We supply components to machine builders, who fit them into their own assembly and machine-tending cells. They need a small six-axis robot arm that arrives ready to pick and place, with a pneumatic three-jaw gripper and its valve already on it. The first job is lifting flanged bushes by their 24 mm bore.

The arm bolts to tables that our customers already have and runs from a separate control cabinet. Coolant spray and dust are normal, and people work close by, so no cable or hose may cross a joint on the outside between base and wrist. If control of the base rotation is lost, something solid must stop it. Cells are often switched off overnight; the arm must still know its position in the morning, also after routine service. A customer's fitter must be able to change any motor on site.

This is a mid-priced product. Cost matters, but not ahead of reach and accuracy.

| Target or limit | Value |
|---|---|
| Volume | 300 a year |
| Payload, gripper included | 6 kg, centre up to 150 mm beyond the tool flange |
| Reach, base axis to wrist centre | 750 mm |
| Shock load at the tool flange | 180 N |
| Speed of every axis | at least 180°/s |
| Rotation each way, base / tool | at least 140° / 300° |
| Repeatability | ±0.1 mm |
| Mass | at most 55 kg |
| Base footprint, sockets included | at most 350 × 450 mm |
| Supply | 220 V, 1 kW; air at 6 bar |
| Protection of the arm | IP65 |
| Tool interface | ISO 9409-1-31.5-4-M5 |
| Table interface | eight M12, at (±125, ±95) and (±95, ±125) mm |

**Design reasoning**

**What the load asks of each axis**

I start with the arm stretched level. The shoulder sits 85 mm in front of the base axis, the upper arm is 295, and the wrist centre lies 350 along and 125 above the elbow, which is 372 in a straight line. That makes 85 + 295 + 372 = 752 mm. The tool flange is another 98 from the wrist centre.

Six kilograms weigh 59 N. With the load 150 beyond the flange, J2 sees 59 × 0.915 = 54 N m from it. I estimate 75 more from the links, so 129 in all. J3 sees 59 × 0.62 = 37, plus about 25. J4 and J5 see 59 × 0.248 = 14.6, plus about 1 from the wrist.

Repeatability picks the reducers. At 750 mm, 0.1 mm is 27.5 arc seconds. A planetary gearbox with 3 arc minutes of play would let the tool wander by 0.65 mm, so every axis gets a strain-wave unit with its own crossed-roller bearing. The links bolt to those bearings, directly or through a turned flange.

| Axis | Reducer | Motor | Rated / peak, N m | Steady load, N m |
|---|---|---|---|---|
| J1 | 32, 100:1 | 400 W | 86 / 200 | none |
| J2 | 32, 120:1 | 600 W | 160 / 338 | 129 |
| J3 | 25, 120:1 | 400 W | 86 / 190 | 62 |
| J4 | 17, 50:1, belt 40:24 | 100 W | 18.7 / 42 | 16 |
| J5 | 17, 80:1 | 100 W | 17.9 / 54 | 16 |
| J6 | 14, 100:1 | 50 W | 5.4 / 18 | depends on offset |

The torques follow from the amplifiers' current limits at 70 % efficiency. For J2 that is 1.91/3.8 N m per ampere × 3.8 A × 120 × 0.7 = 160. A size 25 unit on J2 is rated at 87 N m and would be overloaded by the arm standing still. J6 can hold the full load up to 5.4/59 = 0.09 m off the flange's axis.

**Getting the cables through**

The ban on outside cables shapes the arm more than the torques do. J1 and J4 turn about the line that the cables follow, so a motor on that line would block them. Both get a hollow reducer with the motor beside it on a toothed belt. The belt is on the fast side, so the reducer divides its stretch by 100 or 50. Acetal sleeves with bores of 25 and 15 mm keep the cables off the spinning input shafts.

At J2 and J3 a hollow unit would put the motor beside the barrel and make the shoulder bulky. There I put motor, adapter and reducer in line. The lines pass round the reducer instead, in a ring-shaped room between its 113 mm body and a 142 mm bore at J2. They roll there as a band between smooth PA12 liners. At J5 they wind in a curl under the far side cover.

The motor lines have no jacket. Their cores lie loose in a greased braid, because J1 twists 460 mm of bundle by 160°, or 350° a metre, and J4 reaches 460° a metre. Their life is to be tested.

J6 turns a full turn each way, so two spiral air hoses hang behind the wrist. They are the only lines that cross a joint outside, and they lie beyond the wrist.

**One arm on one side**

A yoke on both sides of the shoulder would be stiffer, but it would close off the motor's end of the barrel. I use a single upper arm. It runs about 120 mm beside the forearm's line, so 180 N at the tool twists it with 22 N m. An open channel is soft in twist, so the arm is a closed box, 57 to 72 deep and 112 wide at the waist, with only two small windows and the screw-plug cups in its back. Round each hub the back wall is 14.5 thick instead of 7.

**Castings and the rest**

At 300 a year, sand patterns pay and die-casting tools don't. Milling from solid fails on waste: a block for the base drum, 288 across and 206 high, weighs 36 kg even without the rear box. Seven pieces are therefore sand cast in A356: drum, turret, two motor caps, upper arm, elbow housing and forearm. They have walls of about 5 mm, mostly 1° of draft, and 2.5 mm of stock on machined faces.

The J2 and J3 adapters, the hollow pulleys and the output flanges of J1 and J4 are turned from 6061. Flat covers and motor plates are cut from sheet. The curved forearm covers are moulded in ABS, and one shape serves both sides. On both sides of the J1 and J4 reducers, and at the J2 and J3 adapters, a pilot does the centring and the dowel only has to clock. There the dowel is a diamond pin, so the two don't fight.

The base plate is 300 square with cut corners. The table holes lie 157 from the axis and the drum's rim reaches 144, so a key can come straight down on the M12 screws.

**Stopping a runaway base**

The range is ±160°, and a mechanical stop acts at 163°. A rigid stop would have to take the blow in almost no travel, and I estimate 125 J in the stretched, loaded arm at 270°/s. A post under the turret strikes a lever in the drum, which squeezes one of two polyurethane springs by 18 mm at up to 14 kN: ½ × 14 × 18 = 126 J. J1 runs on by about 24°. A motor that still pushes adds 200 N m × 0.42 rad = 84 J on the way, which the spring can't take. J1 is therefore set for 210°/s, for a blow of 125 × (210/270)² = 76 J, but a monitor separate from the controller must still cut its power above that speed or past 160°. That leaves the spring 126 − 76 = 50 J, or 14° of push at 200 N m, before the power has to be gone; the delay is to be tested.

J4 has a smaller stop, with a steel shoe between two polyurethane buffers.

**Gripper**

Three fingers enter the bush and press outward. Each is 8 wide with its face 11.3 from the axis, so its edges lie at √(11.3² + 4²) = 12.0 mm, the radius of the bore. The 5/2 valve sits on the elbow, so only one air hose has to cross J1 to J3, not two.

**Building and servicing**

The turret and J1 reducer go into the drum as a unit. Then come the J1 motor, the stop lever and the base plate. The J2 drive, upper arm and elbow with its J3 drive follow, and the forearm, complete with its wrist, is the last link to go on. The harness is laid link by link.

The J1 motor leaves through the window in the rear box. Screw plugs in the upper arm's hubs open the way to the J2 and J3 end screws, so those motors come out from the cap side while the arm is propped. J4 is reached from the elbow's rear cover, J5 under its side cover, and J6 comes out with its adapter. A lithium cell keeps the encoders' turn counts. Its board has two cell plugs, so the new cell goes on before the old one comes off.

**Check against the brief**

- Volume: the processes suit 300 a year. Cost: not costed; quotes for the castings and the bought drives have to be added up before release.
- Payload: met at the flange on steady torque with the load's centre on the J6 axis, where J5 is closest to its limit, at 16 of 17.9 N m. With the centre 90 mm off that axis it is only just met: J5 sees 59 × √(0.248² + 0.09²) + 1 = 16.6 N m and J6 all of its 5.4. Both limits rest on the assumed efficiency of 70 %, which must be measured first. The gripper holds less: at a friction of 0.2 its three jaws carry 3 × 47 × 0.2 = 28 N, or just under 3 kg at rest. That is where the work starts to slip. Coolant may halve the friction, and the shock of 180 N is three times the payload's weight, so the limit is 28 / 6 = 4.7 N, or 0.48 kg. A steel bush of the size drawn weighs 0.45 kg, so the grip is to be tested wet; heavier work needs another tool.
- Reach: met, 752 mm.
- Shock of 180 N at the flange: met on torque; the structure is to be tested. J2 needs 180 × 0.765 + 75 = 213 of 338 N m. The same force 150 mm further out would ask 45 of J4, above its 42, so the controller accelerates such loads more gently and holds the force there to 150 N, or 150 × 0.248 = 37 N m.
- Speed: the slowest axis, J2, is set for 202°/s. At their set speeds all six motors run above their rated 3,000 rpm, J2 at 4,040 and J3 and J6 at 5,400 of the 6,000 allowed, so torque at speed is to be tested.
- Rotation: met, 160° and 360°.
- Repeatability: to be tested. I estimate the arm's first mode near 19 Hz, so it may need time to settle.
- Mass: 46 kg by my piece-by-piece estimate, under 55; to be weighed.
- Footprint: met, 300 × 384 mm with the socket.
- Supply: 220 V and 6 bar are met. The motors total 1,650 W, so whether 1 kW is enough depends on the cycle and is to be tested.
- IP65: lip seal, face seals, O-rings and gaskets are in place, but J5 and J6 have no joint seal of their own. They rely on the seals inside the reducers and the wrist bearing, which the suppliers must confirm against coolant, or seals must be added; to be tested.
- Tool and table interfaces: met, with four M5 on a 31.5 mm circle, and eight 14 mm holes for M12 at (±125, ±95) and (±95, ±125).
- No outside lines across joints up to the wrist: met.
- Position kept with power off and through a cell change: provided for, to be tested. A new motor, or a new J4 belt, for which the forearm plug is parted, cuts encoders off from the cell. Those axes lose their turn count and must be zeroed again, so we have to ask the buyer whether such work counts as routine service.
- Motor change on site: provided for on all six axes, to be tried.
- Base stop: provided, but missed against a motor that still pushes: even from the set speed, 76 + 84 = 160 J is more than the spring's 126, and a runaway at the motor's 6,000 rpm, or 360°/s, brings 125 × (360/270)² = 222 J by its speed alone. Only a monitor that cuts the power in time can prevent both. To be tested with the monitor fitted. I estimate 570 N m of tilt on the J2 bearing, which may be more than it allows, so its rating must be checked first.

J2, J3, J5 and J6 have only controller limits and brakes. That keeps the joints compact, but people work close by. All four need a limit monitor, separate from the controller, that cuts the power, and the manual tells the machine builder that they have no solid stops. The monitor must read the encoders from the cabinet, as the forearm plug has hardly a contact left for switches.

The model that follows doesn't have the monitor. Which one can read these encoders, how soon it cuts the power and how far each axis then runs on have to be worked out. The base stop and the limits on the other four axes have to be settled before we release the arm.

design.py (build123d, millimetres) builds the pieces and their assembly, and ends with product, the parts list, where each made piece names the folder of its shop programs. Its other words: bodies: what moves as one, the first standing still; joins: how the copies of a body hold; joints: a tree, each at 0 in the pose drawn; couples: gears, screws, belts and cables; cables: drawn only; order: each copy with the way it comes from, and how far; show: about six seconds of the product at work; stands: false if it is held, hung or bolted down; mounted: what a wall, door or bench holds; yearly: how many are made in a year; spec: the ratings, loads, sizes and flows of such a product; drives: what moves each axis; tools: tool points with their payload; tolerances: datums, sizes and fits that matter, by piece. Part 1 of 5:

FILE: design.py
import math
from functools import cache
from typing import NamedTuple

from build123d import *


# ---------------------------------------------------------------- axes
# The arm points to -x, the motor caps look to -y, and the upper arm lies on the +y side.
SHOULDER_X, SHOULDER_Z = -85, 352
ARM_LENGTH = 295  # J2 to J3
ELBOW_RISE = 125  # J3 to the forearm's line
FOREARM_LENGTH = 350  # J3 to the wrist centre, along that line
LEAN, WRIST_TILT, TOOL_TURN = 36.5, 10, -15

WORLD = Location()
SHOULDER = Pos(SHOULDER_X, 0, SHOULDER_Z)
ARM = SHOULDER * Rot(0, LEAN, 0)
ELBOW = Pos((ARM * Pos(0, 0, ARM_LENGTH)).position)
FOREARM = ELBOW * Pos(-FOREARM_LENGTH, 0, ELBOW_RISE)
WRIST = FOREARM * Rot(0, WRIST_TILT, 0)
TOOL = WRIST * Rot(0, 0, TOOL_TURN)

# ---------------------------------------------------------------- shop standards
DRAFT = 1  # degrees, on castings
STOCK = 2.5  # left on cast faces that are machined
WALL = 5  # of castings
LEAD_IN = 0.5  # chamfer of seats and spigots
PLAY, WIDE_PLAY = 0.04, 0.12  # comes off a spigot, and off the widest one
GASKET, GASKET_WIDTH, GASKET_ROOM, GASKET_PLAY = 1.5, 5.5, 1, 0.25  # foam in a rebate: the cover bears on metal and squeezes it by a third
PRINT = 30  # how far a core stands out of its casting
FINE_PITCH = {12: 1, 20: 1.5}  # of the air inlet and the screw plugs
PITCH = {3: 0.5, 4: 0.7, 5: 0.8, 6: 1, 8: 1.25, 10: 1.5, **FINE_PITCH}
TAP_DRILL = {3: 2.5, 4: 3.3, 5: 4.2, 6: 5, 8: 6.8, 10: 8.5, 12: 11, 20: 18.5}
CLEARANCE = {3: 3.4, 4: 4.5, 5: 5.5, 6: 6.6, 8: 9, 10: 11}
COUNTERBORE = {3: 6, 4: 8, 5: 10, 6: 11}
CAP_HEAD = {3: 5.5, 4: 7, 5: 8.5, 6: 10, 8: 13, 10: 16}  # ISO 4762
HEX_KEY = {3: 2.5, 4: 3, 5: 4, 6: 5, 8: 6, 10: 8}
COUNTERSINK = 2.24  # ISO 10642 head, in diameters
DRILL_POINT = 140
RUN_OUT = 2.5  # pitches of drilled hole under a blind thread
REAM_STOCK, REAM_RUN_OUT = 0.2, 0.8  # a reamed hole is drilled so much smaller, and so much deeper
CORD, GROOVE_WIDTH, GROOVE_DEPTH = 2, 2.7, 1.55  # O-rings and their face grooves
MARK_WIDTH, MARK_DEPTH, MARK_LENGTH = 3, 2, 12  # zero notches: a blade drops into the pair across a joint when the axis stands at its zero
UP = (Align.CENTER, Align.CENTER, Align.MIN)
CUT = Mode.SUBTRACT


class Holes(NamedTuple):
    """A pattern of holes that enter at the plane `on`, whose normal points out of the metal."""
    on: Plane
    at: list
    kind: str  # tap, tap through, clear, countersunk, plain, ream or ream through
    size: float  # the screw's, or the diameter of a plain or reamed hole
    depth: float
    sink: float = 0  # depth of a counterbore


class Seat(NamedTuple):
    """A machined bore with a flat floor and a lead-in."""
    on: Plane
    d: float
    depth: float


class Mark(NamedTuple):
    """A zero notch in the face `on` of a joint: from the radius r outward, at an angle about the face's origin."""
    on: Plane
    r: float
    angle: float

    def ends(self):
        return [polar(self.r + along, self.angle) for along in (MARK_WIDTH / 2, MARK_LENGTH - MARK_WIDTH / 2)]


def level(z, way=1):
    return Plane((0, 0, z), x_dir=(1, 0, 0), z_dir=(0, 0, way))


def side(y, way=1, x=0, z=0):
    return Plane((x, y, z), x_dir=(1, 0, 0), z_dir=(0, way, 0))


def end(x, way=1, z=0):
    return Plane((x, 0, z), x_dir=(0, 1, 0), z_dir=(way, 0, 0))


def polar(r, angle):
    return r * math.cos(math.radians(angle)), r * math.sin(math.radians(angle))


def radial(at):
    """A place whose x points away from the origin."""
    return Pos(*at) * Rot(0, 0, math.degrees(math.atan2(at[1], at[0])))


def circle_of(pcd, count, first=0):
    return [polar(pcd / 2, first + 360 * k / count) for k in range(count)]


def both_y(*points):
    return [(x, way * y) for x, y in points for way in (1, -1)]


def flipped(points):
    """A pattern as the mating face sees it."""
    return [(x, -y) for x, y in points]


def both_x(*points):
    return [(way * x, y) for x, y in points for way in (1, -1)]


def slope(angle):
    return math.tan(math.radians(angle))


def outline(points, on=Plane.XY):
    """A polygon as a sketch; a third number rounds that corner."""
    with BuildSketch(on) as sketch:
        with BuildLine():
            Polyline(*[p[:2] for p in points], close=True)
        make_face()
        for p in points:
            if len(p) > 2:
                fillet(sketch.vertices().sort_by_distance((*p[:2], 0))[0], p[2])
    return sketch.sketch


def ring_sector(inner, outer, start, stop, corner, on=Plane.XY):
    with BuildSketch(on) as sketch:
        with BuildLine():
            ends = [ThreePointArc(*[polar(r, angle) for angle in (start, (start + stop) / 2, stop)]) for r in (inner, outer)]
            for k in (0, 1):
                Line(ends[0] @ k, ends[1] @ k)
        make_face()
        if corner:
            fillet(sketch.vertices(), corner)
    return sketch.sketch


def rod(d, a, b, on=Plane.XY, mode=Mode.ADD, d2=None, at=((0, 0),)):
    """Rounds from a to b along the plane's normal; cones if d2 is given."""
    with Locations(on.offset(a)), Locations(*at):
        if d2 is None:
            Cylinder(d / 2, b - a, align=UP, mode=mode)
        else:
            Cone(d / 2, d2 / 2, b - a, align=UP, mode=mode)


def block(x, y, z, mode=Mode.ADD):
    """A box between the pairs of limits x, y and z."""
    with Locations((min(x), min(y), min(z))):
        Box(*(abs(b - a) for a, b in (x, y, z)), align=(Align.MIN,) * 3, mode=mode)


def spin(points, on=Plane.XY, mode=Mode.ADD):
    """Revolves (radius, height) points about the plane's normal."""
    revolve(outline(points, Plane(on.origin, on.x_dir, -on.y_dir)), Axis(on.origin, on.z_dir), mode=mode)


def trim(on):
    """Takes away all that lies above the plane."""
    split(bisect_by=on, keep=Keep.BOTTOM)


def ridge(on, pull=(0, 1, 0), angle=DRAFT):
    """Gives a face its draft: it falls away from the parting line both ways along the pull."""
    for way in (1, -1):
        trim(Plane(on.origin, z_dir=on.z_dir + Vector(pull) * way * slope(angle)))


def bore(*seats):
    for on, d, depth in seats:
        spin([(0, 0), (d / 2 + LEAD_IN, 0), (d / 2, -LEAD_IN), (d / 2, -depth), (0, -depth)], on, CUT)


def notch(*marks):
    for mark in marks:
        with BuildSketch(mark.on) as slot, Locations(polar(mark.r + MARK_LENGTH / 2, mark.angle)):
            SlotOverall(MARK_LENGTH, MARK_WIDTH, rotation=mark.angle)
        extrude(slot.sketch, amount=-MARK_DEPTH, mode=CUT)


def drill(*patterns):
    for on, at, kind, size, depth, sink in patterns:
        r = (CLEARANCE[size] if kind in ("clear", "countersunk") else size) / 2
        if kind in ("tap", "ream"):
            core, floor = (TAP_DRILL[size] / 2, depth + RUN_OUT * PITCH[size]) if kind == "tap" else (r - REAM_STOCK / 2, depth + REAM_RUN_OUT)
            wall = [(r, 0), (r, -depth), (core, -depth), (core, -floor), (0, -floor - core / slope(DRILL_POINT / 2))]
        elif kind == "countersunk":
            head = COUNTERSINK * size / 2
            wall = [(head, 0), (r, r - head), (r, -depth), (0, -depth)]
        elif sink:
            wall = [(COUNTERBORE[size] / 2, 0), (COUNTERBORE[size] / 2, -sink), (r, -sink), (r, -depth), (0, -depth)]
        else:
            wall = [(r, 0), (r, -depth), (0, -depth)]
        with BuildPart(mode=Mode.PRIVATE) as tool:
            spin([(0, 0), *wall])
        with Locations(on), Locations(*at):
            add(tool.part, mode=CUT)


def broken(points, size=LEAD_IN):
    """A turned outline, (radius, height) anticlockwise, with its square outside corners chamfered."""
    out = []
    for a, b, c in zip(points[-1:] + points[:-1], points, points[1:] + points[:1]):
        u, v = Vector(*b) - Vector(*a), Vector(*c) - Vector(*b)
        if b[0] > 0 and abs(u.dot(v)) < 1e-6 and u.cross(v).Z > 0:
            out += [tuple(Vector(*b) - u.normalized() * size)[:2], tuple(Vector(*b) + v.normalized() * size)[:2]]
        else:
            out.append(b)
    return out


def threads_of(*patterns):
    return [{"male": False, "d": h.size, "pitch": PITCH[h.size], "from": tuple(h.on.from_local_coords(p)),
             "to": tuple(h.on.from_local_coords((*p, -h.depth)))} for h in patterns for p in h.at]


def places(frame, holes, lift=0):
    """Where the heads of a pattern's screws bear."""
    return [frame * holes.on.location * Pos(*p, lift - holes.sink) for p in holes.at]


# ---------------------------------------------------------------- bought drive units
class Servo(NamedTuple):
    """220 V AC servo motor with 24 V spring brake, multi-turn absolute encoder and one hybrid socket.
    The flange's face is z = 0, the shaft points to +z and the socket to +x."""
    watts: int
    frame: float
    length: float
    flange: float
    pilot: float
    pilot_height: float
    pcd: float
    screw: int
    shaft: float
    shaft_length: float
    key: float
    key_length: float
    end_screw: int
    brake: float
    encoder: float
    grams: int
    torque: float  # rated, N m
    amps: float  # rated

    def holes(self):
        return circle_of(self.pcd, 4, 45)

    def socket(self):
        """Where the cable enters an angled plug; it leaves toward -z."""
        return self.frame / 2 + SOCKET[0] / 2, 0, self.encoder + self.brake - self.length

    def socket_top(self):
        """Where the cable enters a straight plug; it leaves toward +x."""
        return self.frame / 2 + SOCKET[0], 0, self.socket()[2] + SOCKET[2] / 2


SOCKET = 8, 12, 16  # height, width and length of a motor's socket with its keyed plug
KEY_END = 2  # from a shaft's end to its key
SERVO_400 = Servo(400, 60, 118, 7, 50, 3, 70, 5, 14, 30, 5, 14, 5, 28, 24, 1600, 1.27, 2.8)
SERVO_600 = SERVO_400._replace(watts=600, length=144, grams=2100, torque=1.91, amps=3.8)
SERVO_100 = Servo(100, 40, 100, 5, 30, 2.5, 46, 4, 8, 25, 3, 8, 3, 28, 20, 650, 0.32, 1.1)
SERVO_50 = SERVO_100._replace(watts=50, length=86, grams=520, torque=0.16)


class CupUnit(NamedTuple):
    """Strain-wave unit of cup type with a crossed-roller output. The flange's input face is z = 0."""
    size: int
    ratio: int
    od: float
    flange: float
    pcd: float
    screws: int
    screw: int
    body: float
    length: float
    pilot: float
    output: float
    output_depth: float
    output_at: list
    output_screw: int
    thread: float
    hub: float  # the wave generator's hub stands out so far on the input side
    bore: float  # through the output
    grams: int
    torque: tuple  # rated and peak, N m
    pin: tuple = ()  # the output's dowel hole: diameter, radius and angle

    def spline(self):
        return self.size * 2.54

    def holes(self):
        return Holes(level(self.flange), circle_of(self.pcd, self.screws, 180 / self.screws), "clear", self.screw, self.flange)

    def output_holes(self):
        return Holes(level(self.length), self.output_at, "plain", self.output_screw, self.thread)

    def output_pin(self):
        return Holes(level(self.length), [polar(*self.pin[1:])], "plain", self.pin[0], PIN_HOLE)


class HollowUnit(NamedTuple):
    """Closed strain-wave unit with a hollow input shaft and a crossed-roller output. The flange seats on z = 0."""
    size: int
    ratio: int
    od: float
    flange: float
    pcd: float
    screws: int
    screw: int
    body: float
    depth: float
    length: float
    output: float
    output_pcd: float
    output_screws: int
    bore: float
    input: float
    input_end: float
    input_pcd: float
    grams: int
    torque: tuple  # rated and peak, N m

    def holes(self):
        return Holes(level(0, -1), circle_of(self.pcd, self.screws, 180 / self.screws), "plain", self.screw, self.flange)

    def output_holes(self):
        return Holes(level(self.length), circle_of(self.output_pcd, self.output_screws), "plain", 4, 8)

    def input_holes(self):
        return Holes(level(-self.input_end, -1), circle_of(self.input_pcd, 6), "plain", 3, 8.5)

    def pin(self):
        return Holes(level(0, -1), [(self.pcd / 2, 0)], "plain", 4, PIN_HOLE)

    def output_pin(self):
        return Holes(level(self.length), [polar(self.output_pcd / 2 + 2.5, 180 / self.output_screws)], "plain", 3, PIN_HOLE)


class HatUnit(NamedTuple):
    """Closed strain-wave unit with a hollow input shaft. Its body seats on z = 0; the wide flange, which is the outer ring of the crossed-roller bearing, is the output."""
    size: int
    ratio: int
    od: float
    flange: float
    output_pcd: float
    output_screws: int
    body: float
    spigot: float
    pcd: float
    screws: int
    screw: int
    depth: float
    length: float
    bore: float
    input: float
    input_end: float
    input_pcd: float
    grams: int
    torque: tuple  # rated and peak, N m
    tilt: float  # the moment that the bearing may carry, N m

    def holes(self):
        return Holes(level(0, -1), circle_of(self.pcd, self.screws, 180 / self.screws), "plain", self.screw, 2 * self.screw)

    def output_holes(self):
        return Holes(level(self.length - self.flange, -1), circle_of(self.output_pcd, self.output_screws, 180 / self.output_screws), "clear", self.screw, self.flange)

    def input_holes(self):
        return Holes(level(-self.input_end, -1), circle_of(self.input_pcd, 6), "plain", 3, 8.5)

    def pin(self):
        return Holes(level(0, -1), [(-self.pcd / 2, 0)], "plain", 5, PIN_HOLE)

    def output_pin(self):
        return Holes(level(self.length), [(-self.output_pcd / 2, 0)], "plain", 5, PIN_HOLE)


OUTPUT_PROUD, OUTPUT_PILOT = 3, 2  # an output stands so far out of its housing, and so deep in its link
UNIT_PILOT = 3  # height of a cup unit's pilot
PIN_IN, PIN_HOLE = 5, 6  # a dowel stands so far in a unit, in a hole so deep
RUNNING_GAP = 0.3
J6_OUTPUT_AT = [polar(14.5, a + b) for a in (90, 180, 270) for b in (-13, 13)]
J1_UNIT = HatUnit(32, 100, 142, 11, 132, 12, 110, 90, 100, 16, 5, 18, 37, 36, 50, 26, 43, 4140, (178, 433), 580)  # J2 at its peak tilts it by 370 N m
J2_UNIT = CupUnit(32, 120, 138, 12, 125, 12, 6, 113, 57, 90, 80, 18, circle_of(55, 8), 10, 15, 5, 26, 3200, (178, 459), (5, 34, 22.5))
J3_UNIT = CupUnit(25, 120, 107, 10, 96, 8, 5, 86, 46, 67, 62, 15, circle_of(42, 8), 8, 12, 5, 22, 1500, (87, 217), (5, 26, 22.5))
J4_UNIT = HollowUnit(17, 50, 84, 7, 74, 8, 4, 64, 28.5, 22, 54, 40, 8, 19, 32, 35.5, 25.5, 1000, (21, 44))
J5_UNIT = CupUnit(17, 80, 79, 8, 71, 8, 4, 63, 37, 48, 42, 12, circle_of(27, 6), 5, 8, 0, 0, 850, (29, 56), (3, 16.5, 30))
J6_UNIT = CupUnit(14, 100, 55, 20, 49, 6, 3, 55, 23, 38, 36, 9, J6_OUTPUT_AT, 3, 7, 3, 0, 350, (5.4, 19))
J5_INPUT_LENGTH, J5_INPUT_CAP = 15, 6


class Belt(NamedTuple):
    """Round-tooth belt drive: the reducer's pulley lies at the origin, the motor's on +x."""
    pitch: float
    width: float
    teeth: int
    driven: int
    driver: int
    land: float  # from the pitch line to the pulley's tips
    back: float
    groove: float  # diameter of a tooth gap's round root
    groove_depth: float
    flare: float  # of a gap's flanks, degrees
    tip: float  # radius of the teeth's corners

    def radius(self, teeth):
        return teeth * self.pitch / (2 * math.pi)

    def centres(self):
        r1, r2, c = self.radius(self.driven), self.radius(self.driver), self.teeth * self.pitch / 2
        for _ in range(20):
            a = math.asin((r1 - r2) / c)
            c = (self.teeth * self.pitch - r1 * (math.pi + 2 * a) - r2 * (math.pi - 2 * a)) / (2 * math.cos(a))
        return c

    def runs(self):
        """The slant of the straight runs, and their length."""
        a = math.asin((self.radius(self.driven) - self.radius(self.driver)) / self.centres())
        return a, self.centres() * math.cos(a)


J1_BELT = Belt(5, 9, 64, 36, 36, 0.57, 1.2, 3.2, 2.2, 6, 0.45)  # HTD 5M
J4_BELT = Belt(3, 6, 57, 40, 24, 0.38, 0.8, 1.9, 1.3, 12, 0.3)  # HTD 3M
J5_BELT = J4_BELT._replace(teeth=96, driven=24)
PULLEY_HUB = {5: (26, 8, 1.5), 3: (16, 5, 1)}  # by pitch: hub's diameter and length, flange's thickness
PULLEY_PLAY = 1  # a pulley's face is so much wider than its belt
SET_SCREW = {5: (4, 6), 3: (3, 4)}


def keyway(servo, tip):
    """The room of a parallel key in a shaft that ends at z = tip; it lies toward +x."""
    floor = servo.shaft / 2 - 0.6 * servo.key
    with BuildSketch(Plane((floor, 0, tip - KEY_END - servo.key_length / 2), (0, 0, 1), (1, 0, 0))) as slot:
        SlotOverall(servo.key_length, servo.key)
    return slot.sketch


def keyed_bore(servo, a, b):
    rod(servo.shaft, a, b, mode=CUT)
    block((0, servo.shaft / 2 + 0.4 * servo.key + 0.2), (-servo.key / 2, servo.key / 2), (a, b), CUT)


def servo_section(servo, z):
    with BuildSketch(Plane.XY.offset(z)) as section:
        Rectangle(servo.frame, servo.frame)
        with Locations(*circle_of(servo.pcd + 2 * servo.screw, 4, 45)):
            Circle(CAP_HEAD[servo.screw] / 2 + servo.screw + 0.5, mode=CUT)
    return section.sketch


@cache
def make_servo_case(servo):
    back = servo.encoder + servo.brake - servo.length
    with BuildPart() as case:
        with BuildSketch():
            RectangleRounded(servo.frame, servo.frame, servo.frame / 10)
            with Locations(*servo.holes()):
                Circle(CLEARANCE[servo.screw] / 2, mode=CUT)
        extrude(amount=-servo.flange)
        extrude(servo_section(servo, back), amount=-back - servo.flange)
        rod(servo.pilot - PLAY, 0, servo.pilot_height)
        rod(servo.frame / 2 + 1, back + 4, -servo.flange - 2, mode=CUT)  # the stator's bore
        rod(servo.shaft * 1.25 + 0.1, back, servo.pilot_height, mode=CUT)
        x, _, z = servo.socket()
        block((x - SOCKET[0] / 2, x + SOCKET[0] / 2), (-SOCKET[1] / 2, SOCKET[1] / 2), (z, z + SOCKET[2]))
    return case.part


@cache
def make_servo_rotor(servo):
    back = servo.encoder + servo.brake - servo.length
    with BuildPart() as rotor:
        rod(servo.shaft * 1.25, back, servo.pilot_height + 0.5)
        rod(servo.frame / 2, back + 5, -servo.flange - 3)  # magnets
        rod(servo.shaft / 2 + 2, 8 - servo.length, back)  # through the brake to the encoder
        rod(servo.shaft, 0, servo.shaft_length)
        extrude(keyway(servo, servo.shaft_length), amount=servo.key, mode=CUT)
        rod(servo.end_screw, servo.shaft_length - 2.4 * servo.end_screw, servo.shaft_length, mode=CUT)
    return rotor.part


@cache
def make_servo_brake(servo):
    with BuildPart() as brake:
        extrude(servo_section(servo, servo.encoder - servo.length), amount=servo.brake)
        rod(servo.shaft * 1.25 + 1, -servo.length, 0, mode=CUT)
    return brake.part


@cache
def make_servo_encoder(servo):
    with BuildPart() as encoder:
        rod(servo.frame - 4, -servo.length, servo.encoder - servo.length)
        chamfer(encoder.faces().sort_by(Axis.Z)[0].edges(), 2)
        rod(servo.shaft / 2 + 3, 7 - servo.length, 0, mode=CUT)
    return encoder.part


@cache
def make_key(servo):
    with BuildPart() as key:
        extrude(keyway(servo, 0), amount=servo.key)
    return key.part


def make_cup_housing(unit, *patterns):
    """Circular spline and the outer ring of the output bearing."""
    top, cup = unit.length - OUTPUT_PROUD, unit.spline() / 2 + RUNNING_GAP
    with BuildPart() as housing:
        rod(unit.body - PLAY, 0, top)
        rod(unit.od, 0, unit.flange)
        if unit.hub:
            rod(unit.pilot - PLAY, -UNIT_PILOT, 0)
            rod(2 * cup, -UNIT_PILOT, unit.length - unit.output_depth, mode=CUT)
        else:  # closed, with the bearings of its own input shaft
            rod(2 * cup, J5_INPUT_CAP, unit.length - unit.output_depth, mode=CUT)
            rod(SERVO_100.shaft * 1.25 + 0.1, 0, J5_INPUT_CAP, mode=CUT)
        rod(unit.output + 0.1, unit.length - unit.output_depth, top, mode=CUT)
        drill(unit.holes(), *patterns)
    return housing.part


def make_cup_output(unit):
    """Flexspline on the output flange."""
    floor, mouth = unit.length - unit.output_depth, 0 if unit.hub else J5_INPUT_CAP + 1
    with BuildPart() as output:
        rod(unit.spline(), mouth, floor - RUNNING_GAP)
        rod(unit.output - PLAY, floor - RUNNING_GAP if unit.output < unit.spline() else floor, unit.length)
        rod(min(unit.output - PLAY, unit.spline()), floor - RUNNING_GAP, floor)
        rod(unit.spline() - 1.2, mouth, floor - 1 if unit.size > 14 else floor - RUNNING_GAP, mode=CUT)
        if unit.bore:
            rod(unit.bore, mouth, unit.length, mode=CUT)
        drill(unit.output_holes())
        if unit.pin:
            drill(unit.output_pin())
    return output.part


def make_wave_generator(unit, servo, adapter):
    top = servo.shaft_length - adapter + 0.5
    with BuildPart() as generator:
        rod(unit.spline() - 1.2 - RUNNING_GAP, 1, min(unit.size * 0.4 + 1, top))  # cam in its thin bearing
        rod(servo.shaft * 2, -unit.hub, top)
        keyed_bore(servo, -unit.hub, top)
    return generator.part


def make_j5_input_shaft():
    with BuildPart() as shaft:
        rod(J5_UNIT.spline() - 1.2 - RUNNING_GAP, J5_INPUT_CAP + 2, J5_INPUT_CAP + 8)
        rod(SERVO_100.shaft * 1.25, -1, J5_INPUT_CAP + 2)
        rod(SERVO_100.shaft, -J5_INPUT_LENGTH, 0)
        extrude(keyway(SERVO_100, 2 * KEY_END + SERVO_100.key_length - J5_INPUT_LENGTH), amount=SERVO_100.key, mode=CUT)
    return shaft.part


def make_hollow_housing(unit):
    top = unit.length - OUTPUT_PROUD
    with BuildPart() as housing:
        spin(broken([(unit.bore / 2 + 3.05, -unit.depth), ((unit.body - PLAY) / 2, -unit.depth), ((unit.body - PLAY) / 2, 0), (unit.od / 2, 0),
                     (unit.od / 2, unit.flange), (unit.body / 2, unit.flange), (unit.body / 2, top), (unit.output / 2 + 0.05, top),
                     (unit.output / 2 + 0.05, 2), (unit.bore / 2 + 3.05, 2)]))
        drill(unit.holes(), unit.pin())
    return housing.part


def make_hollow_output(unit):
    with BuildPart() as output:
        spin(broken([(unit.bore / 2 + 3.3, 2.1), ((unit.output - PLAY) / 2, 2.1), ((unit.output - PLAY) / 2, unit.length), (unit.bore / 2 + 3.3, unit.length)]))
        drill(unit.output_holes(), unit.output_pin())
    return output.part


def make_hat_housing(unit):
    inner, spigot, top = unit.bore / 2 + 3.05, (unit.spigot - PLAY) / 2, unit.length - unit.flange - 0.1
    with BuildPart() as housing:
        spin(broken([(inner, -unit.depth), (spigot, -unit.depth), (spigot, 0), (unit.body / 2, 0), (unit.body / 2, top), (inner, top)]))
        drill(unit.holes(), unit.pin())
    return housing.part


def make_hat_output(unit):
    inner, r, low = unit.bore / 2 + 3.3, (unit.od - PLAY) / 2, unit.length - unit.flange
    with BuildPart() as output:
        spin(broken([(inner, low), (r, low), (r, unit.length), (inner, unit.length)]))
        drill(unit.output_holes(), unit.output_pin())
    return output.part


def make_hollow_input(unit):
    with BuildPart() as shaft:
        rod(unit.bore + 6, -unit.depth - 0.4, unit.length - 1)
        rod(unit.input - PLAY, -unit.input_end, -unit.depth - 0.4)
        rod(unit.bore, -unit.input_end, unit.length, mode=CUT)
        drill(unit.input_holes()._replace(depth=unit.input_end - unit.depth + 2.5))
    return shaft.part


def gap_flank(belt, teeth):
    """Half of the tooth gap on +x: where its flank leaves the round root, where the corner's radius begins, and where that meets the tip circle."""
    tips, along, across = belt.radius(teeth) - belt.land, Vector(polar(1, belt.flare)), Vector(polar(1, belt.flare + 90))
    foot = Vector(tips - belt.groove_depth + belt.groove / 2, 0) + across * belt.groove / 2
    start = foot + across * belt.tip
    run = math.sqrt((tips - belt.tip) ** 2 - start.dot(across) ** 2) - start.dot(along)
    return [(p.X, p.Y) for p in (foot, foot + along * run, (start + along * run).normalized() * tips)]


def grooves(belt, teeth, z):
    """The tooth gaps of a pulley, as a sketch at the height z; the first lies on +x."""
    foot, knee, tip = gap_flank(belt, teeth)
    out = 1.1 * tip[0], 1.1 * tip[1]
    with BuildSketch(mode=Mode.PRIVATE) as gap:
        with BuildLine():
            Line(foot, knee)
            RadiusArc(knee, tip, -belt.tip)
            Line(tip, out)
            mirror(about=Plane.XZ)
            Line(out, *flipped([out]))
            ThreePointArc(foot, (belt.radius(teeth) - belt.land - belt.groove_depth, 0), *flipped([foot]))
        make_face()
    with BuildSketch(Plane.XY.offset(z)) as gaps, PolarLocations(0, teeth):
        add(gap.sketch)
    return gaps.sketch


def pulley_middle(belt):
    """From a bought pulley's hub end to the middle of its belt."""
    return sum(PULLEY_HUB[belt.pitch][1:]) + (belt.width + PULLEY_PLAY) / 2


def set_screw_hole(belt):
    hub, length, _ = PULLEY_HUB[belt.pitch]
    return Holes(side(hub / 2, z=length / 2), [(0, 0)], "plain", SET_SCREW[belt.pitch][0], hub / 2)


@cache
def make_pulley(belt, servo):
    hub, length, flange = PULLEY_HUB[belt.pitch]
    tips, face = belt.radius(belt.driver) - belt.land, belt.width + PULLEY_PLAY
    with BuildPart() as pulley:
        rod(2 * tips, length + flange, length + flange + face)
        extrude(grooves(belt, belt.driver, length + flange), amount=face, mode=CUT)
        for z in (length, length + flange + face):
            rod(2 * tips + 3.8, z, z + flange)
        rod(hub, 0, length)
        keyed_bore(servo, 0, length + face + 2 * flange)
        drill(set_screw_hole(belt))
    return pulley.part


def make_belt(belt):
    r1, r2, c = belt.radius(belt.driven), belt.radius(belt.driver), belt.centres()
    a, run = belt.runs()

    def point(s, h):
        """s along the loop, clockwise from the driven pulley's top, and h outside the pitch line."""
        if s < run:
            return (r1 + h) * math.sin(a) + s * math.cos(a), (r1 + h) * math.cos(a) - s * math.sin(a)
        if (s := s - run) < r2 * (math.pi - 2 * a):
            return c + (r2 + h) * math.sin(a + s / r2), (r2 + h) * math.cos(a + s / r2)
        if (s := s - r2 * (math.pi - 2 * a)) < run:
            return c + (r2 + h) * math.sin(a) - s * math.cos(a), -(r2 + h) * math.cos(a) - s * math.sin(a)
        return (r1 + h) * math.sin(a - (s - run) / r1), -(r1 + h) * math.cos(a - (s - run) / r1)

    tooth = [(-0.46, 0), (-0.3, 0.85), (0.3, 0.85), (0.46, 0)]
    inside = [point((k + 0.5) * belt.pitch + u * belt.groove, -belt.land - h * belt.groove_depth) for k in range(belt.teeth) for u, h in tooth]
    top1, top2 = point(0, belt.back), point(run, belt.back)
    with BuildPart() as loop:
        with BuildSketch():
            with BuildLine():
                Line(top1, top2)
                ThreePointArc(top2, (c + r2 + belt.back, 0), (top2[0], -top2[1]))
                Line((top2[0], -top2[1]), (top1[0], -top1[1]))
                ThreePointArc((top1[0], -top1[1]), (-r1 - belt.back, 0), top1)
            make_face()
            Polygon(*inside[::-1], align=None, mode=CUT)
        extrude(amount=belt.width / 2, both=True)
    return loop.part


def belt_phases(belt):
    """How far the driven pulley and the driver are turned so that their gaps take the belt's teeth."""
    a, run = belt.runs()
    first = 90 - math.degrees(a) + 180 / belt.driven
    second = 90 - math.degrees(a) - ((0.5 - run / belt.pitch) % 1) * 360 / belt.driver
    return first % (360 / belt.driven), second % (360 / belt.driver)


# ---------------------------------------------------------------- standard parts
@cache
def make_screw(standard, d, length):
    with BuildPart() as screw:
        key = HEX_KEY[d]
        if standard == "ISO4762":
            top = d
            spin([(0, -length), (d / 2, -length), (d / 2, 0), (CAP_HEAD[d] / 2, 0), (CAP_HEAD[d] / 2, 0.9 * d), (CAP_HEAD[d] / 2 - 0.1 * d, d), (0, d)])
        elif standard == "ISO7380":
            top, key = 0.55 * d, 0.64 * d
            spin([(0, -length), (d / 2, -length), (d / 2, 0), (0.95 * d, 0), (0.95 * d, 0.1 * d), (0.72 * d, 0.4 * d), (0.42 * d, top), (0, top)])
        elif standard == "ISO10642":
            top, key = 0, 0.64 * d
            spin([(0, -length), (d / 2, -length), (d / 2, (1 - COUNTERSINK) * d / 2), (COUNTERSINK * d / 2, 0), (0, 0)])
        else:  # ISO 4026
            top, key = 0, d / 2
            rod(d, -length, 0)
        with BuildSketch(Plane.XY.offset(top)):
            RegularPolygon(key / 2, 6, major_radius=False)
        extrude(amount=-0.45 * d, mode=CUT)
    return screw.part


@cache
def make_dowel(d, length):
    with BuildPart() as dowel:
        spin(broken([(0, 0), (d / 2, 0), (d / 2, length), (0, length)], 0.3))
    return dowel.part


# Diamond pins clock the reducers on their pilots: the shank is pressed into the made piece, and the head stands in the reducer, its lands across the radius
DIAMOND_PINS = {"Deck dowel": (5, 12), "Turret dowel": (5, 20), "Adapter dowel": (5, 16), "Collar dowel": (4, 10), "J4 output dowel": (3, 12)}
DIAMOND_PRESS = 0.02  # the shank's seat is cut with an undersize reamer, so that the pin can't turn
DIAMOND_LAND, DIAMOND_ANGLE = {3: 0.8, 4: 1, 5: 1.2}, 30  # width of the two lands by diameter, and the slant of the flats


@cache
def make_diamond_pin(d, length):
    """Its head bears on two lands that look along y: it clocks a piece that a pilot centres, and leaves it free along x."""
    r = (d - PLAY) / 2
    across = polar(r, math.degrees(math.acos(DIAMOND_LAND[d] / 2 / r)) - DIAMOND_ANGLE)[0]
    with BuildPart() as pin:
        spin(broken([(0, 0), (r, 0), (r, PIN_IN), (d / 2, PIN_IN + LEAD_IN), (d / 2, length), (0, length)], 0.3))
        with BuildSketch():
            for angle in (DIAMOND_ANGLE, -DIAMOND_ANGLE):
                with PolarLocations(across + d / 2, 2, angle):
                    Rectangle(d, d)
        extrude(amount=PIN_IN, mode=CUT)
    return pin.part


@cache
def make_o_ring(d):
    with BuildPart() as ring:
        Torus((d + CORD) / 2, CORD / 2)
    return ring.part


def o_ring_groove(d, on):
    spin([(d / 2, 0), (d / 2 + GROOVE_WIDTH, 0), (d / 2 + GROOVE_WIDTH, -GROOVE_DEPTH), (d / 2, -GROOVE_DEPTH)], on, CUT)


@cache
def make_standoff(d, flats, length, stud):
    """Hexagon standoff: it stands on z = 0 with its stud below."""
    with BuildPart() as standoff:
        with BuildSketch():
            RegularPolygon(flats / 2, 6, major_radius=False)
        extrude(amount=length)
        rod(d, -stud, 0)
        rod(d, length - 2.2 * d, length, mode=CUT)
    return standoff.part


def standoff_threads(d, flats, length, stud):
    return [{"male": True, "d": d, "pitch": PITCH[d], "from": [0, 0, 0], "to": [0, 0, -stud]},
            {"male": False, "d": d, "pitch": PITCH[d], "from": [0, 0, length], "to": [0, 0, length - 2.2 * d]}]


LIP_PRESS, RUBBER_PRESS = 0.5, 0.3  # a free lip reaches so far into its track; rubber is so much larger than its hole
JOINT_GAP, SEAL_WIDTH, SEAL_LIP = 3, 3.5, (2.3, 3)  # the gap at J2, J3 and J4, the face seal in it, and its lip, from its bore
SEAL_FREE = 0.96  # a face seal's bore as sold, as a share of its spigot; it is drawn as stretched


def make_lip_seal(d, od, width):
    r = d / 2 - LIP_PRESS
    h = (od + RUBBER_PRESS) / 2 - r
    with BuildPart() as seal:
        spin([(r + a * h, b * width) for a, b in [(0.93, 0), (1, 0.1), (1, 1), (0.75, 1), (0.72, 0.28), (0.3, 0.28), (0.3, 0.95), (0.2, 0.95), (0, 0.72), (0.18, 0.28), (0.2, 0)]])
    return seal.part


@cache
def make_face_seal(d):
    """V-section ring, stretched on a spigot of diameter d. Its back bears on one link's end; its lip runs on the next link's machined face, 3 or more inside the cast edge."""
    r, high = (d - RUBBER_PRESS) / 2, JOINT_GAP + LIP_PRESS
    with BuildPart() as seal:
        spin([(r, 0), (r + SEAL_WIDTH, 0), (r + SEAL_WIDTH, 0.3 * high), (r + 1.1, 0.38 * high), (r + SEAL_LIP[1], 0.88 * high), (r + SEAL_LIP[1], high),
              (r + SEAL_LIP[0], high), (r, 0.5 * high)])
    return seal.part


def make_ring(d, od, width):
    with BuildPart() as ring:
        spin(broken([(d / 2, 0), (od / 2, 0), (od / 2, width), (d / 2, width)], 0.3))
    return ring.part


class Clip(NamedTuple):
    """P-clip: it lies on z = 0, what it holds runs along x, and its screw stands toward -y."""
    d: float
    width: float
    wall: float
    band: float
    legs: float  # thickness of both together
    reach: float
    screw: int

    def height(self):
        return self.d / 2 + self.wall

    def screw_at(self):
        return Pos(0, -self.reach, self.legs)


CELL_CLIP, PLUG_CLIP = Clip(14, 10, 1.2, 10, 2.4, 14, 4), Clip(21.5, 12, 1.5, 12, 3, 19, 5)  # nylon; each shuts 0.5 smaller than what it grips
LARGE_CLIP, SMALL_CLIP = Clip(16, 14.4, 2.3, 12, 1.8, 16, 5), Clip(12, 14.4, 2.3, 12, 1.8, 15, 5)  # cushioned steel, round bundles of 17.5 and 13


@cache
def make_clip(clip):
    axis = end(0, z=clip.height())
    with BuildPart() as loop:
        rod(2 * clip.height(), -clip.width / 2, clip.width / 2, axis)
        block((-clip.band / 2, clip.band / 2), (-clip.reach, -1), (0, clip.legs))
        rod(clip.band, 0, clip.legs, at=[(0, -clip.reach)])
        rod(clip.d, -clip.width, clip.width, axis, CUT)
        rod(CLEARANCE[clip.screw], 0, clip.legs, mode=CUT, at=[(0, -clip.reach)])
    return loop.part


PLUG, PLUG_RING = (20, 14, 25, 4, 10), (20.2, 24, 1.5)  # DIN 908: thread, its length, collar, its height, key; DIN 7603
WASHER, LARGE_WASHER = (4.3, 9, 0.8), (5.3, 10, 1)  # ISO 7089, M4 and M5
LIMITER, LIMITER_PRESS = (3.2, 4.2), 0.06  # a steel sleeve in each screw hole of a plastic cover takes the screw's force


@cache
def make_screw_plug():
    d, length, collar, high, key = PLUG
    with BuildPart() as plug:
        spin(broken([(0, -length), (d / 2, -length), (d / 2, 0), (collar / 2, 0), (collar / 2, high), (0, high)], 0.3))
        with BuildSketch(Plane.XY.offset(high)):
            RegularPolygon(key / 2, 6, major_radius=False)
        extrude(amount=-0.75 * key, mode=CUT)
    return plug.part


@cache
def make_washer(d, od, thickness):
    with BuildPart() as washer:
        rod(od, 0, thickness)
        rod(d, 0, thickness, mode=CUT)
    return washer.part


def gasket_sketch(rebate):
    """A band along the wall of its rebate."""
    with BuildSketch() as sketch:
        add(offset(rebate, -GASKET_PLAY, mode=Mode.PRIVATE))
        add(offset(rebate, -GASKET_PLAY - GASKET_WIDTH, mode=Mode.PRIVATE), mode=CUT)
    return sketch.sketch


def flat(sketch, thickness, *patterns):
    """A piece cut from sheet."""
    with BuildPart() as sheet:
        extrude(sketch, amount=thickness, dir=(0, 0, 1))
        drill(*patterns)
    return sheet.part


# ---------------------------------------------------------------- base
PLATE_SIDE, PLATE_CORNER, PLATE_THICK = 300, 50, 12
FLOOR_BOLT, FLOOR_BOLT_AT = 14, (125, 95)  # for M12
DRUM_D, RIM_D, RIM_UNDER, RIM_ROUND, DRUM_TOP = 250, 288, 203, 8, 218
LUG_X, LUG_D, LUG_NECK = (-154, 164), 20, 10  # a tab in front, and a round boss on a neck behind
BOX_FRONT, BOX_BACK, BOX_HALF, BOX_TOP, BOX_STEP_X, BOX_UNDER = 112, 189, 72, 204.5, 145, 18
# The J1 motor lies on the box's side. Unscrewed, it is drawn along the bay until its plate is clear of the standoffs, lifted, and taken out of the window.
BOX_FRAME, BOX_WINDOW_HALF, BOX_WINDOW_Z, MOTOR_BAY = 12, 53.5, (32, 188), (139, 33)  # the bay's end and half width
REBATE, REBATE_ROUND = 6, 8  # round the window under a cover
DECK_THICK, FOOT_PCD, FOOT_BOSS, FOOT_BOSS_TOP = 8, 226, 18, 32
J1_SEAT_Z, J1_SEAT_THICK, J1_WELL_D, J1_UNDER_D = 184, 12, 154, 156
J1_SEAL = 150, 170, 10
# The fixed stop of J1 is a lever. It stands in a socket of the base plate, and its finger reaches through a slot in the deck into the way of the turret's post.
# Under the deck it lies between two polyurethane springs, which bear on cast piers
LEVER_THICK, LEVER_FOOT, LEVER_FINGER = 12, (-76, 5, 14), (-62, 197, 12)  # foot and finger: x, the height of the end, and the width
LEVER_SOCKET, LEVER_SLOT, LEVER_ROUND = (21, 13.5), (13.2, 76), 6.25
LEVER_SHOULDER, LEVER_LIFT = 4, 0.5  # a shoulder under the deck keeps the lever down
J1_BUFFER, J1_BUFFER_AT, J1_BUFFER_PRESS, BUFFER_PIN = (17, 50, 63), (-66, 136), 1, (10, 16, 70)  # bore, diameter and length; x and z; ISO 10069-1 and ISO 8752
PIER_X, PIER_LOW, PIER_WALL, PIER_LEAD = -40, 106, 8, 4
PIER_Y = LEVER_THICK / 2 + J1_BUFFER[2] - J1_BUFFER_PRESS
PLATE_POCKET_D, PLATE_POCKET_FRONT, PLATE_POCKET_FLOOR = 190, -56, 6  # inside the drum's foot
J1_POST, J4_POST, CLIP_POST = ((5, 8, length, 8) for length in (30, 45, 80))  # standoffs: thread, flats, length and stud
J1_POSTS, DRUM_CLIP_AT, DRUM_EARTH_AT = both_y((40, 45), (62, 39)), (5, 68), (5, -68)
J1_MARK_R = 90
J1_UNDER_Z = J1_SEAT_Z - J1_SEAT_THICK
J1 = Pos(0, 0, J1_SEAT_Z)

FOOT_AT, FOOT_DOWEL_AT = circle_of(FOOT_PCD, 8, 22.5), circle_of(FOOT_PCD, 2, 90)
FLOOR_AT = both_y(*both_x(FLOOR_BOLT_AT, FLOOR_BOLT_AT[::-1]))
FOOT_DOWEL, DOWEL_SLOT_LENGTH, DOWEL_SLOT_DEPTH = 6, 8, 9  # one dowel places the plate; the other clocks it, in a slot (H8) that points at the first
PLATE_HOLES = [Holes(level(0, -1), FOOT_AT, "countersunk", 6, PLATE_THICK), Holes(level(0, -1), flipped(FOOT_DOWEL_AT[:1]), "ream through", FOOT_DOWEL, PLATE_THICK)]
BOX_SCREW_AT = both_x(*[(63.5, z) for z in (28, 83, 138, 193)])
DRUM_FOOT_HOLES = [Holes(level(PLATE_THICK, -1), FOOT_AT, "tap", 6, 15), Holes(level(PLATE_THICK, -1), FOOT_DOWEL_AT, "ream", FOOT_DOWEL, 8)]
DRUM_SEATS = [Seat(level(DRUM_TOP), J1_SEAL[1], J1_SEAL[2]), Seat(level(DRUM_TOP - J1_SEAL[2]), J1_WELL_D, DRUM_TOP - J1_SEAL[2] - J1_SEAT_Z),
              Seat(level(J1_SEAT_Z), J1_UNIT.spigot, J1_SEAT_THICK)]
DRUM_DECK_HOLES = [Holes(level(J1_SEAT_Z), J1_UNIT.holes().at, "clear", J1_UNIT.screw, J1_SEAT_THICK),
                   Holes(level(J1_SEAT_Z), [*J1_POSTS, DRUM_CLIP_AT], "tap through", J1_POST[0], J1_SEAT_THICK),
                   Holes(level(J1_SEAT_Z), [DRUM_EARTH_AT], "tap through", 4, J1_SEAT_THICK),
                   Holes(level(J1_SEAT_Z), flipped(J1_UNIT.pin().at), "ream", J1_UNIT.pin().size - DIAMOND_PRESS, 7)]
DRUM_MARK = Mark(level(DRUM_TOP), J1_MARK_R, 90)
DRUM_BOX_HOLES = Holes(end(BOX_BACK), BOX_SCREW_AT, "tap", 4, 8.5)


def base_plate_sketch():
    with BuildSketch() as sketch:
        Rectangle(PLATE_SIDE, PLATE_SIDE)
        chamfer(sketch.vertices(), PLATE_CORNER)
        with Locations(*FLOOR_AT):
            Circle(FLOOR_BOLT / 2, mode=CUT)
    return sketch.sketch


def lever_socket():
    with BuildSketch(level(PLATE_THICK)) as socket, Locations((LEVER_FOOT[0], 0)):
        RectangleRounded(*LEVER_SOCKET, 3.25)
    return socket.sketch


def dowel_slot():
    with BuildSketch(level(PLATE_THICK)) as slot, Locations(FOOT_DOWEL_AT[1]):
        SlotOverall(DOWEL_SLOT_LENGTH, FOOT_DOWEL, rotation=90)
    return slot.sketch


def plate_pocket():
    with BuildSketch(level(PLATE_THICK)) as pocket:
        Circle(PLATE_POCKET_D / 2)
        with Locations((PLATE_POCKET_FRONT, 0)):
            Rectangle(PLATE_POCKET_D, PLATE_POCKET_D, align=(Align.MAX, Align.CENTER), mode=CUT)
        fillet([v for v in pocket.vertices() if v.X < 0], 20)
    return pocket.sketch


def make_base_plate():
    with BuildPart() as plate:
        extrude(base_plate_sketch(), amount=PLATE_THICK)
        extrude(plate_pocket(), amount=PLATE_POCKET_FLOOR - PLATE_THICK, mode=CUT)
        extrude(lever_socket(), amount=LEVER_FOOT[1] - PLATE_THICK, mode=CUT)
        extrude(dowel_slot(), amount=-DOWEL_SLOT_DEPTH, mode=CUT)
        drill(*PLATE_HOLES)
    return plate.part


def stop_lever_sketch():
    """x is the product's, and y the height. Foot, pin and finger lie in one line, so that a blow doesn't twist it."""
    (foot, low, wide), (finger, top, narrow), (x, z), pad = LEVER_FOOT, LEVER_FINGER, J1_BUFFER_AT, J1_BUFFER[1] / 2 + 1
    rear, front = ([(foot + way * wide / 2, low, 1), (foot + way * wide / 2, PLATE_THICK + 8), (x + way * 14, z - pad - 2, 10), (x + way * pad, z - 11, 10), (x + way * pad, z + 11, 10)]
                   for way in (1, -1))
    back, face, shoulder = finger + narrow / 2, finger - narrow / 2, J1_UNDER_Z - LEVER_LIFT
    rear += [(back, J1_UNDER_Z - 8, 6), (back, top, 1)]
    front += [(face - LEVER_SHOULDER, shoulder), (face, shoulder, 1), (face, top, 1)]
    with BuildSketch() as sketch:
        add(outline(rear + front[::-1]))
        with Locations(J1_BUFFER_AT):
            Circle(BUFFER_PIN[1] / 2, mode=CUT)
    return sketch.sketch


def make_j1_stop_lever():
    return flat(stop_lever_sketch(), LEVER_THICK)


def lever_slot():
    with BuildSketch(level(J1_SEAT_Z)) as slot, Locations((LEVER_FINGER[0], 0)):
        RectangleRounded(*LEVER_SLOT, LEVER_ROUND)
    return slot.sketch


def buffer_piers():
    """Two hollow piers hang from the deck and the drum's wall; their lower edges lead the springs in."""
    far, front = DRUM_D / 2, -DRUM_D / 2
    with BuildPart() as piers:
        extrude(outline([(PIER_X, PIER_Y, 2), (PIER_X, far), (front, far), (front, PIER_Y)], level(PIER_LOW)), amount=DRUM_TOP - PIER_LOW, dir=(0, 0, 1))
        extrude(outline([(PIER_X - PIER_WALL, PIER_Y + PIER_WALL, 4), (PIER_X - PIER_WALL, far), (front, far), (front, PIER_Y + PIER_WALL)], level(PIER_LOW)),
                amount=DRUM_TOP - PIER_LOW, dir=(0, 0, 1), mode=CUT)
        trim(Plane((0, PIER_Y, PIER_LOW + PIER_LEAD), z_dir=(0, -3, -2)))
        mirror(about=Plane.XZ)
    return piers.part


def foot_bosses():
    """Each boss joins the wall at its full width, and is fed through it."""
    with BuildSketch(level(PLATE_THICK - STOCK)) as bosses:
        for at in FOOT_AT + FOOT_DOWEL_AT:
            with Locations(radial(at)):
                Circle(FOOT_BOSS / 2)
                Rectangle((DRUM_D - FOOT_PCD - WALL) / 2, FOOT_BOSS, align=(Align.MIN, Align.CENTER))
    return bosses.sketch


def drum_lugs():
    with BuildPart() as lugs:
        with BuildSketch(Plane.XY.offset(RIM_UNDER + 0.5)):
            SlotCenterPoint((LUG_X[0] / 2, 0), (LUG_X[0], 0), LUG_D)
            Rectangle(LUG_X[1], LUG_NECK, align=(Align.MIN, Align.CENTER))
            with Locations((LUG_X[1], 0)):
                Circle(LUG_D / 2)
        extrude(amount=DRUM_TOP - RIM_UNDER + 2 * STOCK)
        ridge(level(RIM_UNDER + 0.7, -1), angle=2)
    return lugs.part

@cache
def drum_skin():
    """The drum's outside as cast, parted at y = 0."""
    low, high, rim = PLATE_THICK - STOCK - 1.5, DRUM_TOP + STOCK + 1.5, RIM_D / 2
    box = [(BOX_FRONT - 1, low + 1), (BOX_STEP_X, low + 1), (BOX_STEP_X + 4, BOX_UNDER - 1), (BOX_BACK + STOCK + 0.5, BOX_UNDER - 1),
           (BOX_BACK + STOCK + 0.5, BOX_TOP), (BOX_FRONT - 1, BOX_TOP)]
    with BuildPart() as skin:
        spin([(0, low - 1), (DRUM_D / 2, low - 1), (DRUM_D / 2, RIM_UNDER - 3), (rim, RIM_UNDER), (rim, DRUM_TOP - 0.2, RIM_ROUND),
              (rim - RIM_ROUND - 1, DRUM_TOP + 0.1), (rim - RIM_ROUND - 3, high + 1), (0, high + 1)])
        add(drum_lugs())
        ridge(level(high))
        ridge(level(low, -1))
        extrude(outline(box, Plane.XZ), amount=BOX_HALF, both=True, taper=DRAFT)
    return skin.part


@cache
def drum_core():
    inner, under, well = DRUM_D / 2 - WALL, J1_UNDER_Z - STOCK, J1_WELL_D / 2 - 2
    deck, boss, neck = DRUM_TOP - DECK_THICK, J1_SEAL[1] / 2 + 7, J1_UNIT.spigot / 2 - 2
    x0, x1, (z0, z1) = BOX_BACK - BOX_FRAME - 1, BOX_BACK + PRINT + 10, BOX_WINDOW_Z
    with BuildPart() as core:
        spin([(0, -PRINT), (inner, -PRINT), (inner, deck, 6), (boss, deck, 5), (boss, deck - 7), (well + 9, deck - 15), (well + 9, under + 6),
              (J1_UNDER_D / 2 - 2, under), (neck, under), (neck, J1_SEAT_Z + STOCK), (well, J1_SEAT_Z + STOCK), (well, DRUM_TOP + PRINT + 10), (0, DRUM_TOP + PRINT + 10)])
        room = [(BOX_FRONT + WALL, BOX_UNDER + WALL), (x0 + 1, BOX_UNDER + WALL, 4), (x0 + 1, RIM_UNDER - WALL, 4), (BOX_FRONT + WALL, RIM_UNDER - WALL)]
        extrude(outline(room, Plane.XZ), amount=BOX_HALF - WALL, both=True)
        block((BOX_FRONT - 7, BOX_FRONT + 15), (-BOX_WINDOW_HALF, BOX_WINDOW_HALF), (BOX_UNDER + WALL, RIM_UNDER - WALL))  # from the box to the drum
        bay, half = MOTOR_BAY
        extrude(outline([(DRUM_D / 3, -half), (bay - 0.6, -half, 5), (bay, 0), (bay - 0.6, half, 5), (DRUM_D / 3, half)], level(-PRINT)),
                amount=PRINT + BOX_UNDER + WALL + 1, dir=(0, 0, 1))
        extrude(foot_bosses(), amount=FOOT_BOSS_TOP - PLATE_THICK + STOCK, mode=CUT)
        add(buffer_piers(), mode=CUT)
        extrude(outline([(x0, z0), (x1, z0), (x1, z1), (x0, z1)], Plane.XZ), amount=BOX_WINDOW_HALF, both=True, taper=DRAFT)
    return core.part


def box_rebate(on=Plane.XY):
    low, high, half = BOX_WINDOW_Z[0] - REBATE, BOX_WINDOW_Z[1] + REBATE, BOX_WINDOW_HALF + REBATE
    return outline([(x, y, REBATE_ROUND) for x, y in ((half, low), (half, high), (-half, high), (-half, low))], on)


def make_base_drum():
    with BuildPart() as drum:
        add(drum_skin())
        add(drum_core(), mode=CUT)
        for face in (level(PLATE_THICK, -1), level(DRUM_TOP), end(BOX_BACK)):
            trim(face)
        extrude(box_rebate(end(BOX_BACK)), amount=GASKET_ROOM, both=True, mode=CUT)
        bore(*DRUM_SEATS)
        rod(J1_UNDER_D, J1_UNDER_Z - 2 * STOCK, J1_UNDER_Z, mode=CUT)  # back-faced for screw heads and standoffs
        extrude(lever_slot(), amount=-J1_SEAT_THICK, mode=CUT)
        drill(*DRUM_FOOT_HOLES, *DRUM_DECK_HOLES, DRUM_BOX_HOLES)
        notch(DRUM_MARK)
    return drum.part


# The connector plate and what it carries; x lies across the box and y is the height
PANEL_THICK = 5
PANEL = end(BOX_BACK).location
HARNESS_SOCKET_AT, HARNESS_CUT_OUT, HARNESS_FLANGE = (24, 105), (35, 112), (43, 140, 5)  # heavy-duty connector, size 24 B
HARNESS_HOOD, HARNESS_INSERT = 26, 14  # how far it stands out, and in
HARNESS_SCREW_AT = [(HARNESS_SOCKET_AT[0] + x, HARNESS_SOCKET_AT[1] + y) for x, y in both_y(*both_x((16, 65)))]
BOARD_AT, BOARD_SIZE, BOARD_THICK, BOARD_HOLE = (-26, 142), (48, 72), 1.6, 3.2
BOARD_SCREW_AT = both_y(*both_x((19.5, 31.5)))
BOARD_CELL_PLUGS, BOARD_OUT_PLUG = [(-8, -28), (2, -28)], (-15, 0)  # a new cell goes on the free plug before the old one is pulled
BOARD_POST = 3, 5.5, 8, 4.5
CELL_AT, CELL_SIZE = (-26, 84), (14.5, 50.5)  # ER14505
AIR_INLET_AT, EARTH_AT = (-36, 48), (-10, 46)
PANEL_SCREWS = Holes(level(PANEL_THICK), BOX_SCREW_AT, "clear", 4, PANEL_THICK)
PANEL_HOLES = [Holes(level(PANEL_THICK), [*HARNESS_SCREW_AT, (CELL_AT[0], CELL_AT[1] - CELL_CLIP.reach), EARTH_AT], "tap through", 4, PANEL_THICK),
               Holes(level(PANEL_THICK), [(BOARD_AT[0] + x, BOARD_AT[1] + y) for x, y in BOARD_SCREW_AT], "tap through", 3, PANEL_THICK),
               Holes(level(PANEL_THICK), [AIR_INLET_AT], "tap through", 12, PANEL_THICK)]
BOARD = PANEL * Pos(*BOARD_AT, -BOARD_POST[2]) * Rot(0, 180, 0)
CELL = PANEL * Pos(*CELL_AT) * Rot(0, 180, 0)


def connector_plate_sketch():
    bottom = PLATE_THICK + 1
    with BuildSketch() as sketch:
        with Locations((0, (bottom + RIM_UNDER) / 2)):
            RectangleRounded(2 * BOX_HALF, RIM_UNDER - bottom, 2)
        with Locations(HARNESS_SOCKET_AT):
            RectangleRounded(*HARNESS_CUT_OUT, 2, mode=CUT)
        with Locations(*BOX_SCREW_AT):
            Circle(CLEARANCE[4] / 2, mode=CUT)
    return sketch.sketch


def make_connector_plate():
    return flat(connector_plate_sketch(), PANEL_THICK, *PANEL_HOLES)


def make_connector_gasket():
    return flat(gasket_sketch(box_rebate()), GASKET)


def make_harness_socket():
    wide, long = HARNESS_CUT_OUT
    with BuildPart() as socket:
        with BuildSketch():
            RectangleRounded(*HARNESS_FLANGE[:2], 4)
        extrude(amount=HARNESS_FLANGE[2])
        with BuildSketch():
            RectangleRounded(HARNESS_FLANGE[0], long + 8, 5)
        extrude(amount=HARNESS_HOOD)
        with BuildSketch(Plane.XY.offset(HARNESS_HOOD)):
            RectangleRounded(wide, long, 3)
        extrude(amount=-14, mode=CUT)
        with BuildSketch():
            RectangleRounded(wide - 1, long - 1, 3)
        extrude(amount=-PANEL_THICK - HARNESS_INSERT)
        rod(CLEARANCE[4], 0, HARNESS_FLANGE[2], mode=CUT, at=[(x - HARNESS_SOCKET_AT[0], y - HARNESS_SOCKET_AT[1]) for x, y in HARNESS_SCREW_AT])
    return socket.part


def make_battery_board():
    with BuildPart() as board:
        with BuildSketch():
            Rectangle(*BOARD_SIZE)
            with Locations(*BOARD_SCREW_AT):
                Circle(BOARD_HOLE / 2, mode=CUT)
        extrude(amount=BOARD_THICK)
    return board.part


def make_cell():
    with BuildPart() as cell:
        rod(CELL_SIZE[0], -CELL_SIZE[1] / 2, CELL_SIZE[1] / 2, end(0, z=CELL_CLIP.height()))
    return cell.part


TERMINAL_THICK, TERMINAL_END = 1, (0, 12, 2.5)


@cache
def make_earth_terminal():
    long = TERMINAL_END[1]
    with BuildPart() as terminal:
        rod(8, 0, TERMINAL_THICK)
        block((-2, 2), (0, long), (0, TERMINAL_THICK))
        block((-2, 2), (long / 2, long), (0, 4))
        rod(WASHER[0], 0, TERMINAL_THICK, mode=CUT)
    return terminal.part


@cache
def make_fitting(thread, stud, flats, height):
    """Push-in fitting for a 4 mm hose; it bears on z = 0."""
    with BuildPart() as fitting:
        with BuildSketch():
            RegularPolygon(flats / 2, 6, major_radius=False)
        extrude(amount=height / 3)
        rod(flats - 0.5, 0, height)
        rod(thread, -stud, 0)
        rod(HOSE, height / 3, height, mode=CUT)
        rod(HOSE - 1.5, -stud, height, mode=CUT)
    return fitting.part


HOSE = 4
AIR_INLET, FITTING = (12, 14, 15, 14), (5, 3.5, 8, 14)


# ---------------------------------------------------------------- belt-driven joints J1 and J4
class BeltJoint(NamedTuple):
    unit: HollowUnit | HatUnit
    belt: Belt
    servo: Servo
    under: float  # thickness of the wall that the unit is screwed to
    plate: float  # thickness of the motor plate
    post: tuple
    posts: list  # in the unit's frame, where the motor lies on +x
    face: float  # of the hollow pulley's teeth
    sleeve: tuple  # its diameter and bore
    sleeve_top: float  # above the unit's seat

    def plate_top(self):
        return -self.under - self.post[2]

    def teeth_top(self):
        return -self.unit.input_end - PULLEY_WEB

    def belt_z(self):
        return self.teeth_top() - (self.belt.width + PULLEY_PLAY) / 2

    def motor(self):
        return Pos(self.belt.centres(), 0, self.plate_top() - self.plate)

    def sleeve_length(self):
        return self.sleeve_top - self.plate_top() - 2


PULLEY_PILOT, PULLEY_WEB, PULLEY_RIM, SLOT_TRAVEL = 4, 2, 2.5, 3
SLEEVE_PLAY, SLEEVE_COLLAR, SLEEVE_BRIM, SLEEVE_SCREW_OUT = 0.15, 3, 7.5, 4
HOOK_HOLE = 5  # in the motor plates of J1 and J5: a spring balance pulls there with twice the belt's tension (140 and 50 N) while the screws are tightened
# The J4 plate is slid by an eccentric bush under one of its screws, which a socket turns from the rear window. Through the plate's fork the belt is plucked,
# and set to 580 Hz (25 N) on a tension meter; then the other three screws are tightened, and that one last.
ECCENTRIC, ECCENTRIC_THROW, ECCENTRIC_POST = (13, 5, 10, 3.7), 1.2, 2  # hexagon's flats and height, boss's diameter and height; which standoff it sits on
J1_FLANGE_D, J1_FLANGE_Z = J1_SEAL[0], (27, 45)  # heights above the unit's seat
SEAL_LEAD_IN, SEAL_LEAD_ANGLE = 1.5, 30  # the cone that opens the J1 seal's lip as the flange goes in
J4_FLANGE_D, J4_FLANGE_Z, J4_FLANGE_PCD, J4_SPIGOT = 106, (20, 30), 95, (76, 3)
J4_WALL, J4_POSTS = 10, both_y((-6, 42), (33, 33))
# The J4 stop: at 163 degrees a hardened pin in the output flange meets a steel shoe, which slides in a pocket of the collar between two polyurethane buffers.
# Their far ends bear on cast lugs, and the pin passes over them. An overrun at full speed with the rated load (8 J) squeezes one by 10 of its 35, with 1.7 kN or 80 N m.
J4_STOP_R, J4_STOP_PIN, J4_STOP_PROUD, J4_STOP_ANGLE = 45, (8, 14), 4, -90  # the shoe's place; the pin stands opposite
J4_STOP_PRESS = 0.03  # its hole is cut with an undersize reamer
J4_WELL_D, J4_POCKET_WIDTH, J4_POCKET_ANGLE, J4_LUG_ANGLE = 107, 13, 49, 85  # from the shoe to the centres of the pocket's round ends, and to those behind the lugs
SHOE_ANGLE, SHOE_PLAY, SHOE_HIGH, J4_BUFFER_WIDTH, J4_BUFFER_HIGH = 12, 0.3, 19.6, 9, 15
J1_DRIVE = BeltJoint(J1_UNIT, J1_BELT, SERVO_400, J1_SEAT_THICK, 5, J1_POST, J1_POSTS, 12, (28, 25), J1_FLANGE_Z[1])
J4_DRIVE = BeltJoint(J4_UNIT, J4_BELT, SERVO_100, J4_WALL, 4, J4_POST, J4_POSTS, 7, (18, 15), J4_FLANGE_Z[1] + J4_SPIGOT[1])


def hollow_pulley_profile(drive):
    unit, tips = drive.unit, drive.belt.radius(drive.belt.driven) - drive.belt.land
    low, teeth, seat = drive.teeth_top() - drive.face, drive.teeth_top(), -unit.input_end
    return broken([(unit.bore / 2, low), (tips, low), (tips, teeth), (tips + PULLEY_RIM, teeth), (tips + PULLEY_RIM, seat + PULLEY_PILOT),
                   (unit.input / 2, seat + PULLEY_PILOT), (unit.input / 2, seat), (unit.bore / 2, seat)], 0.3)
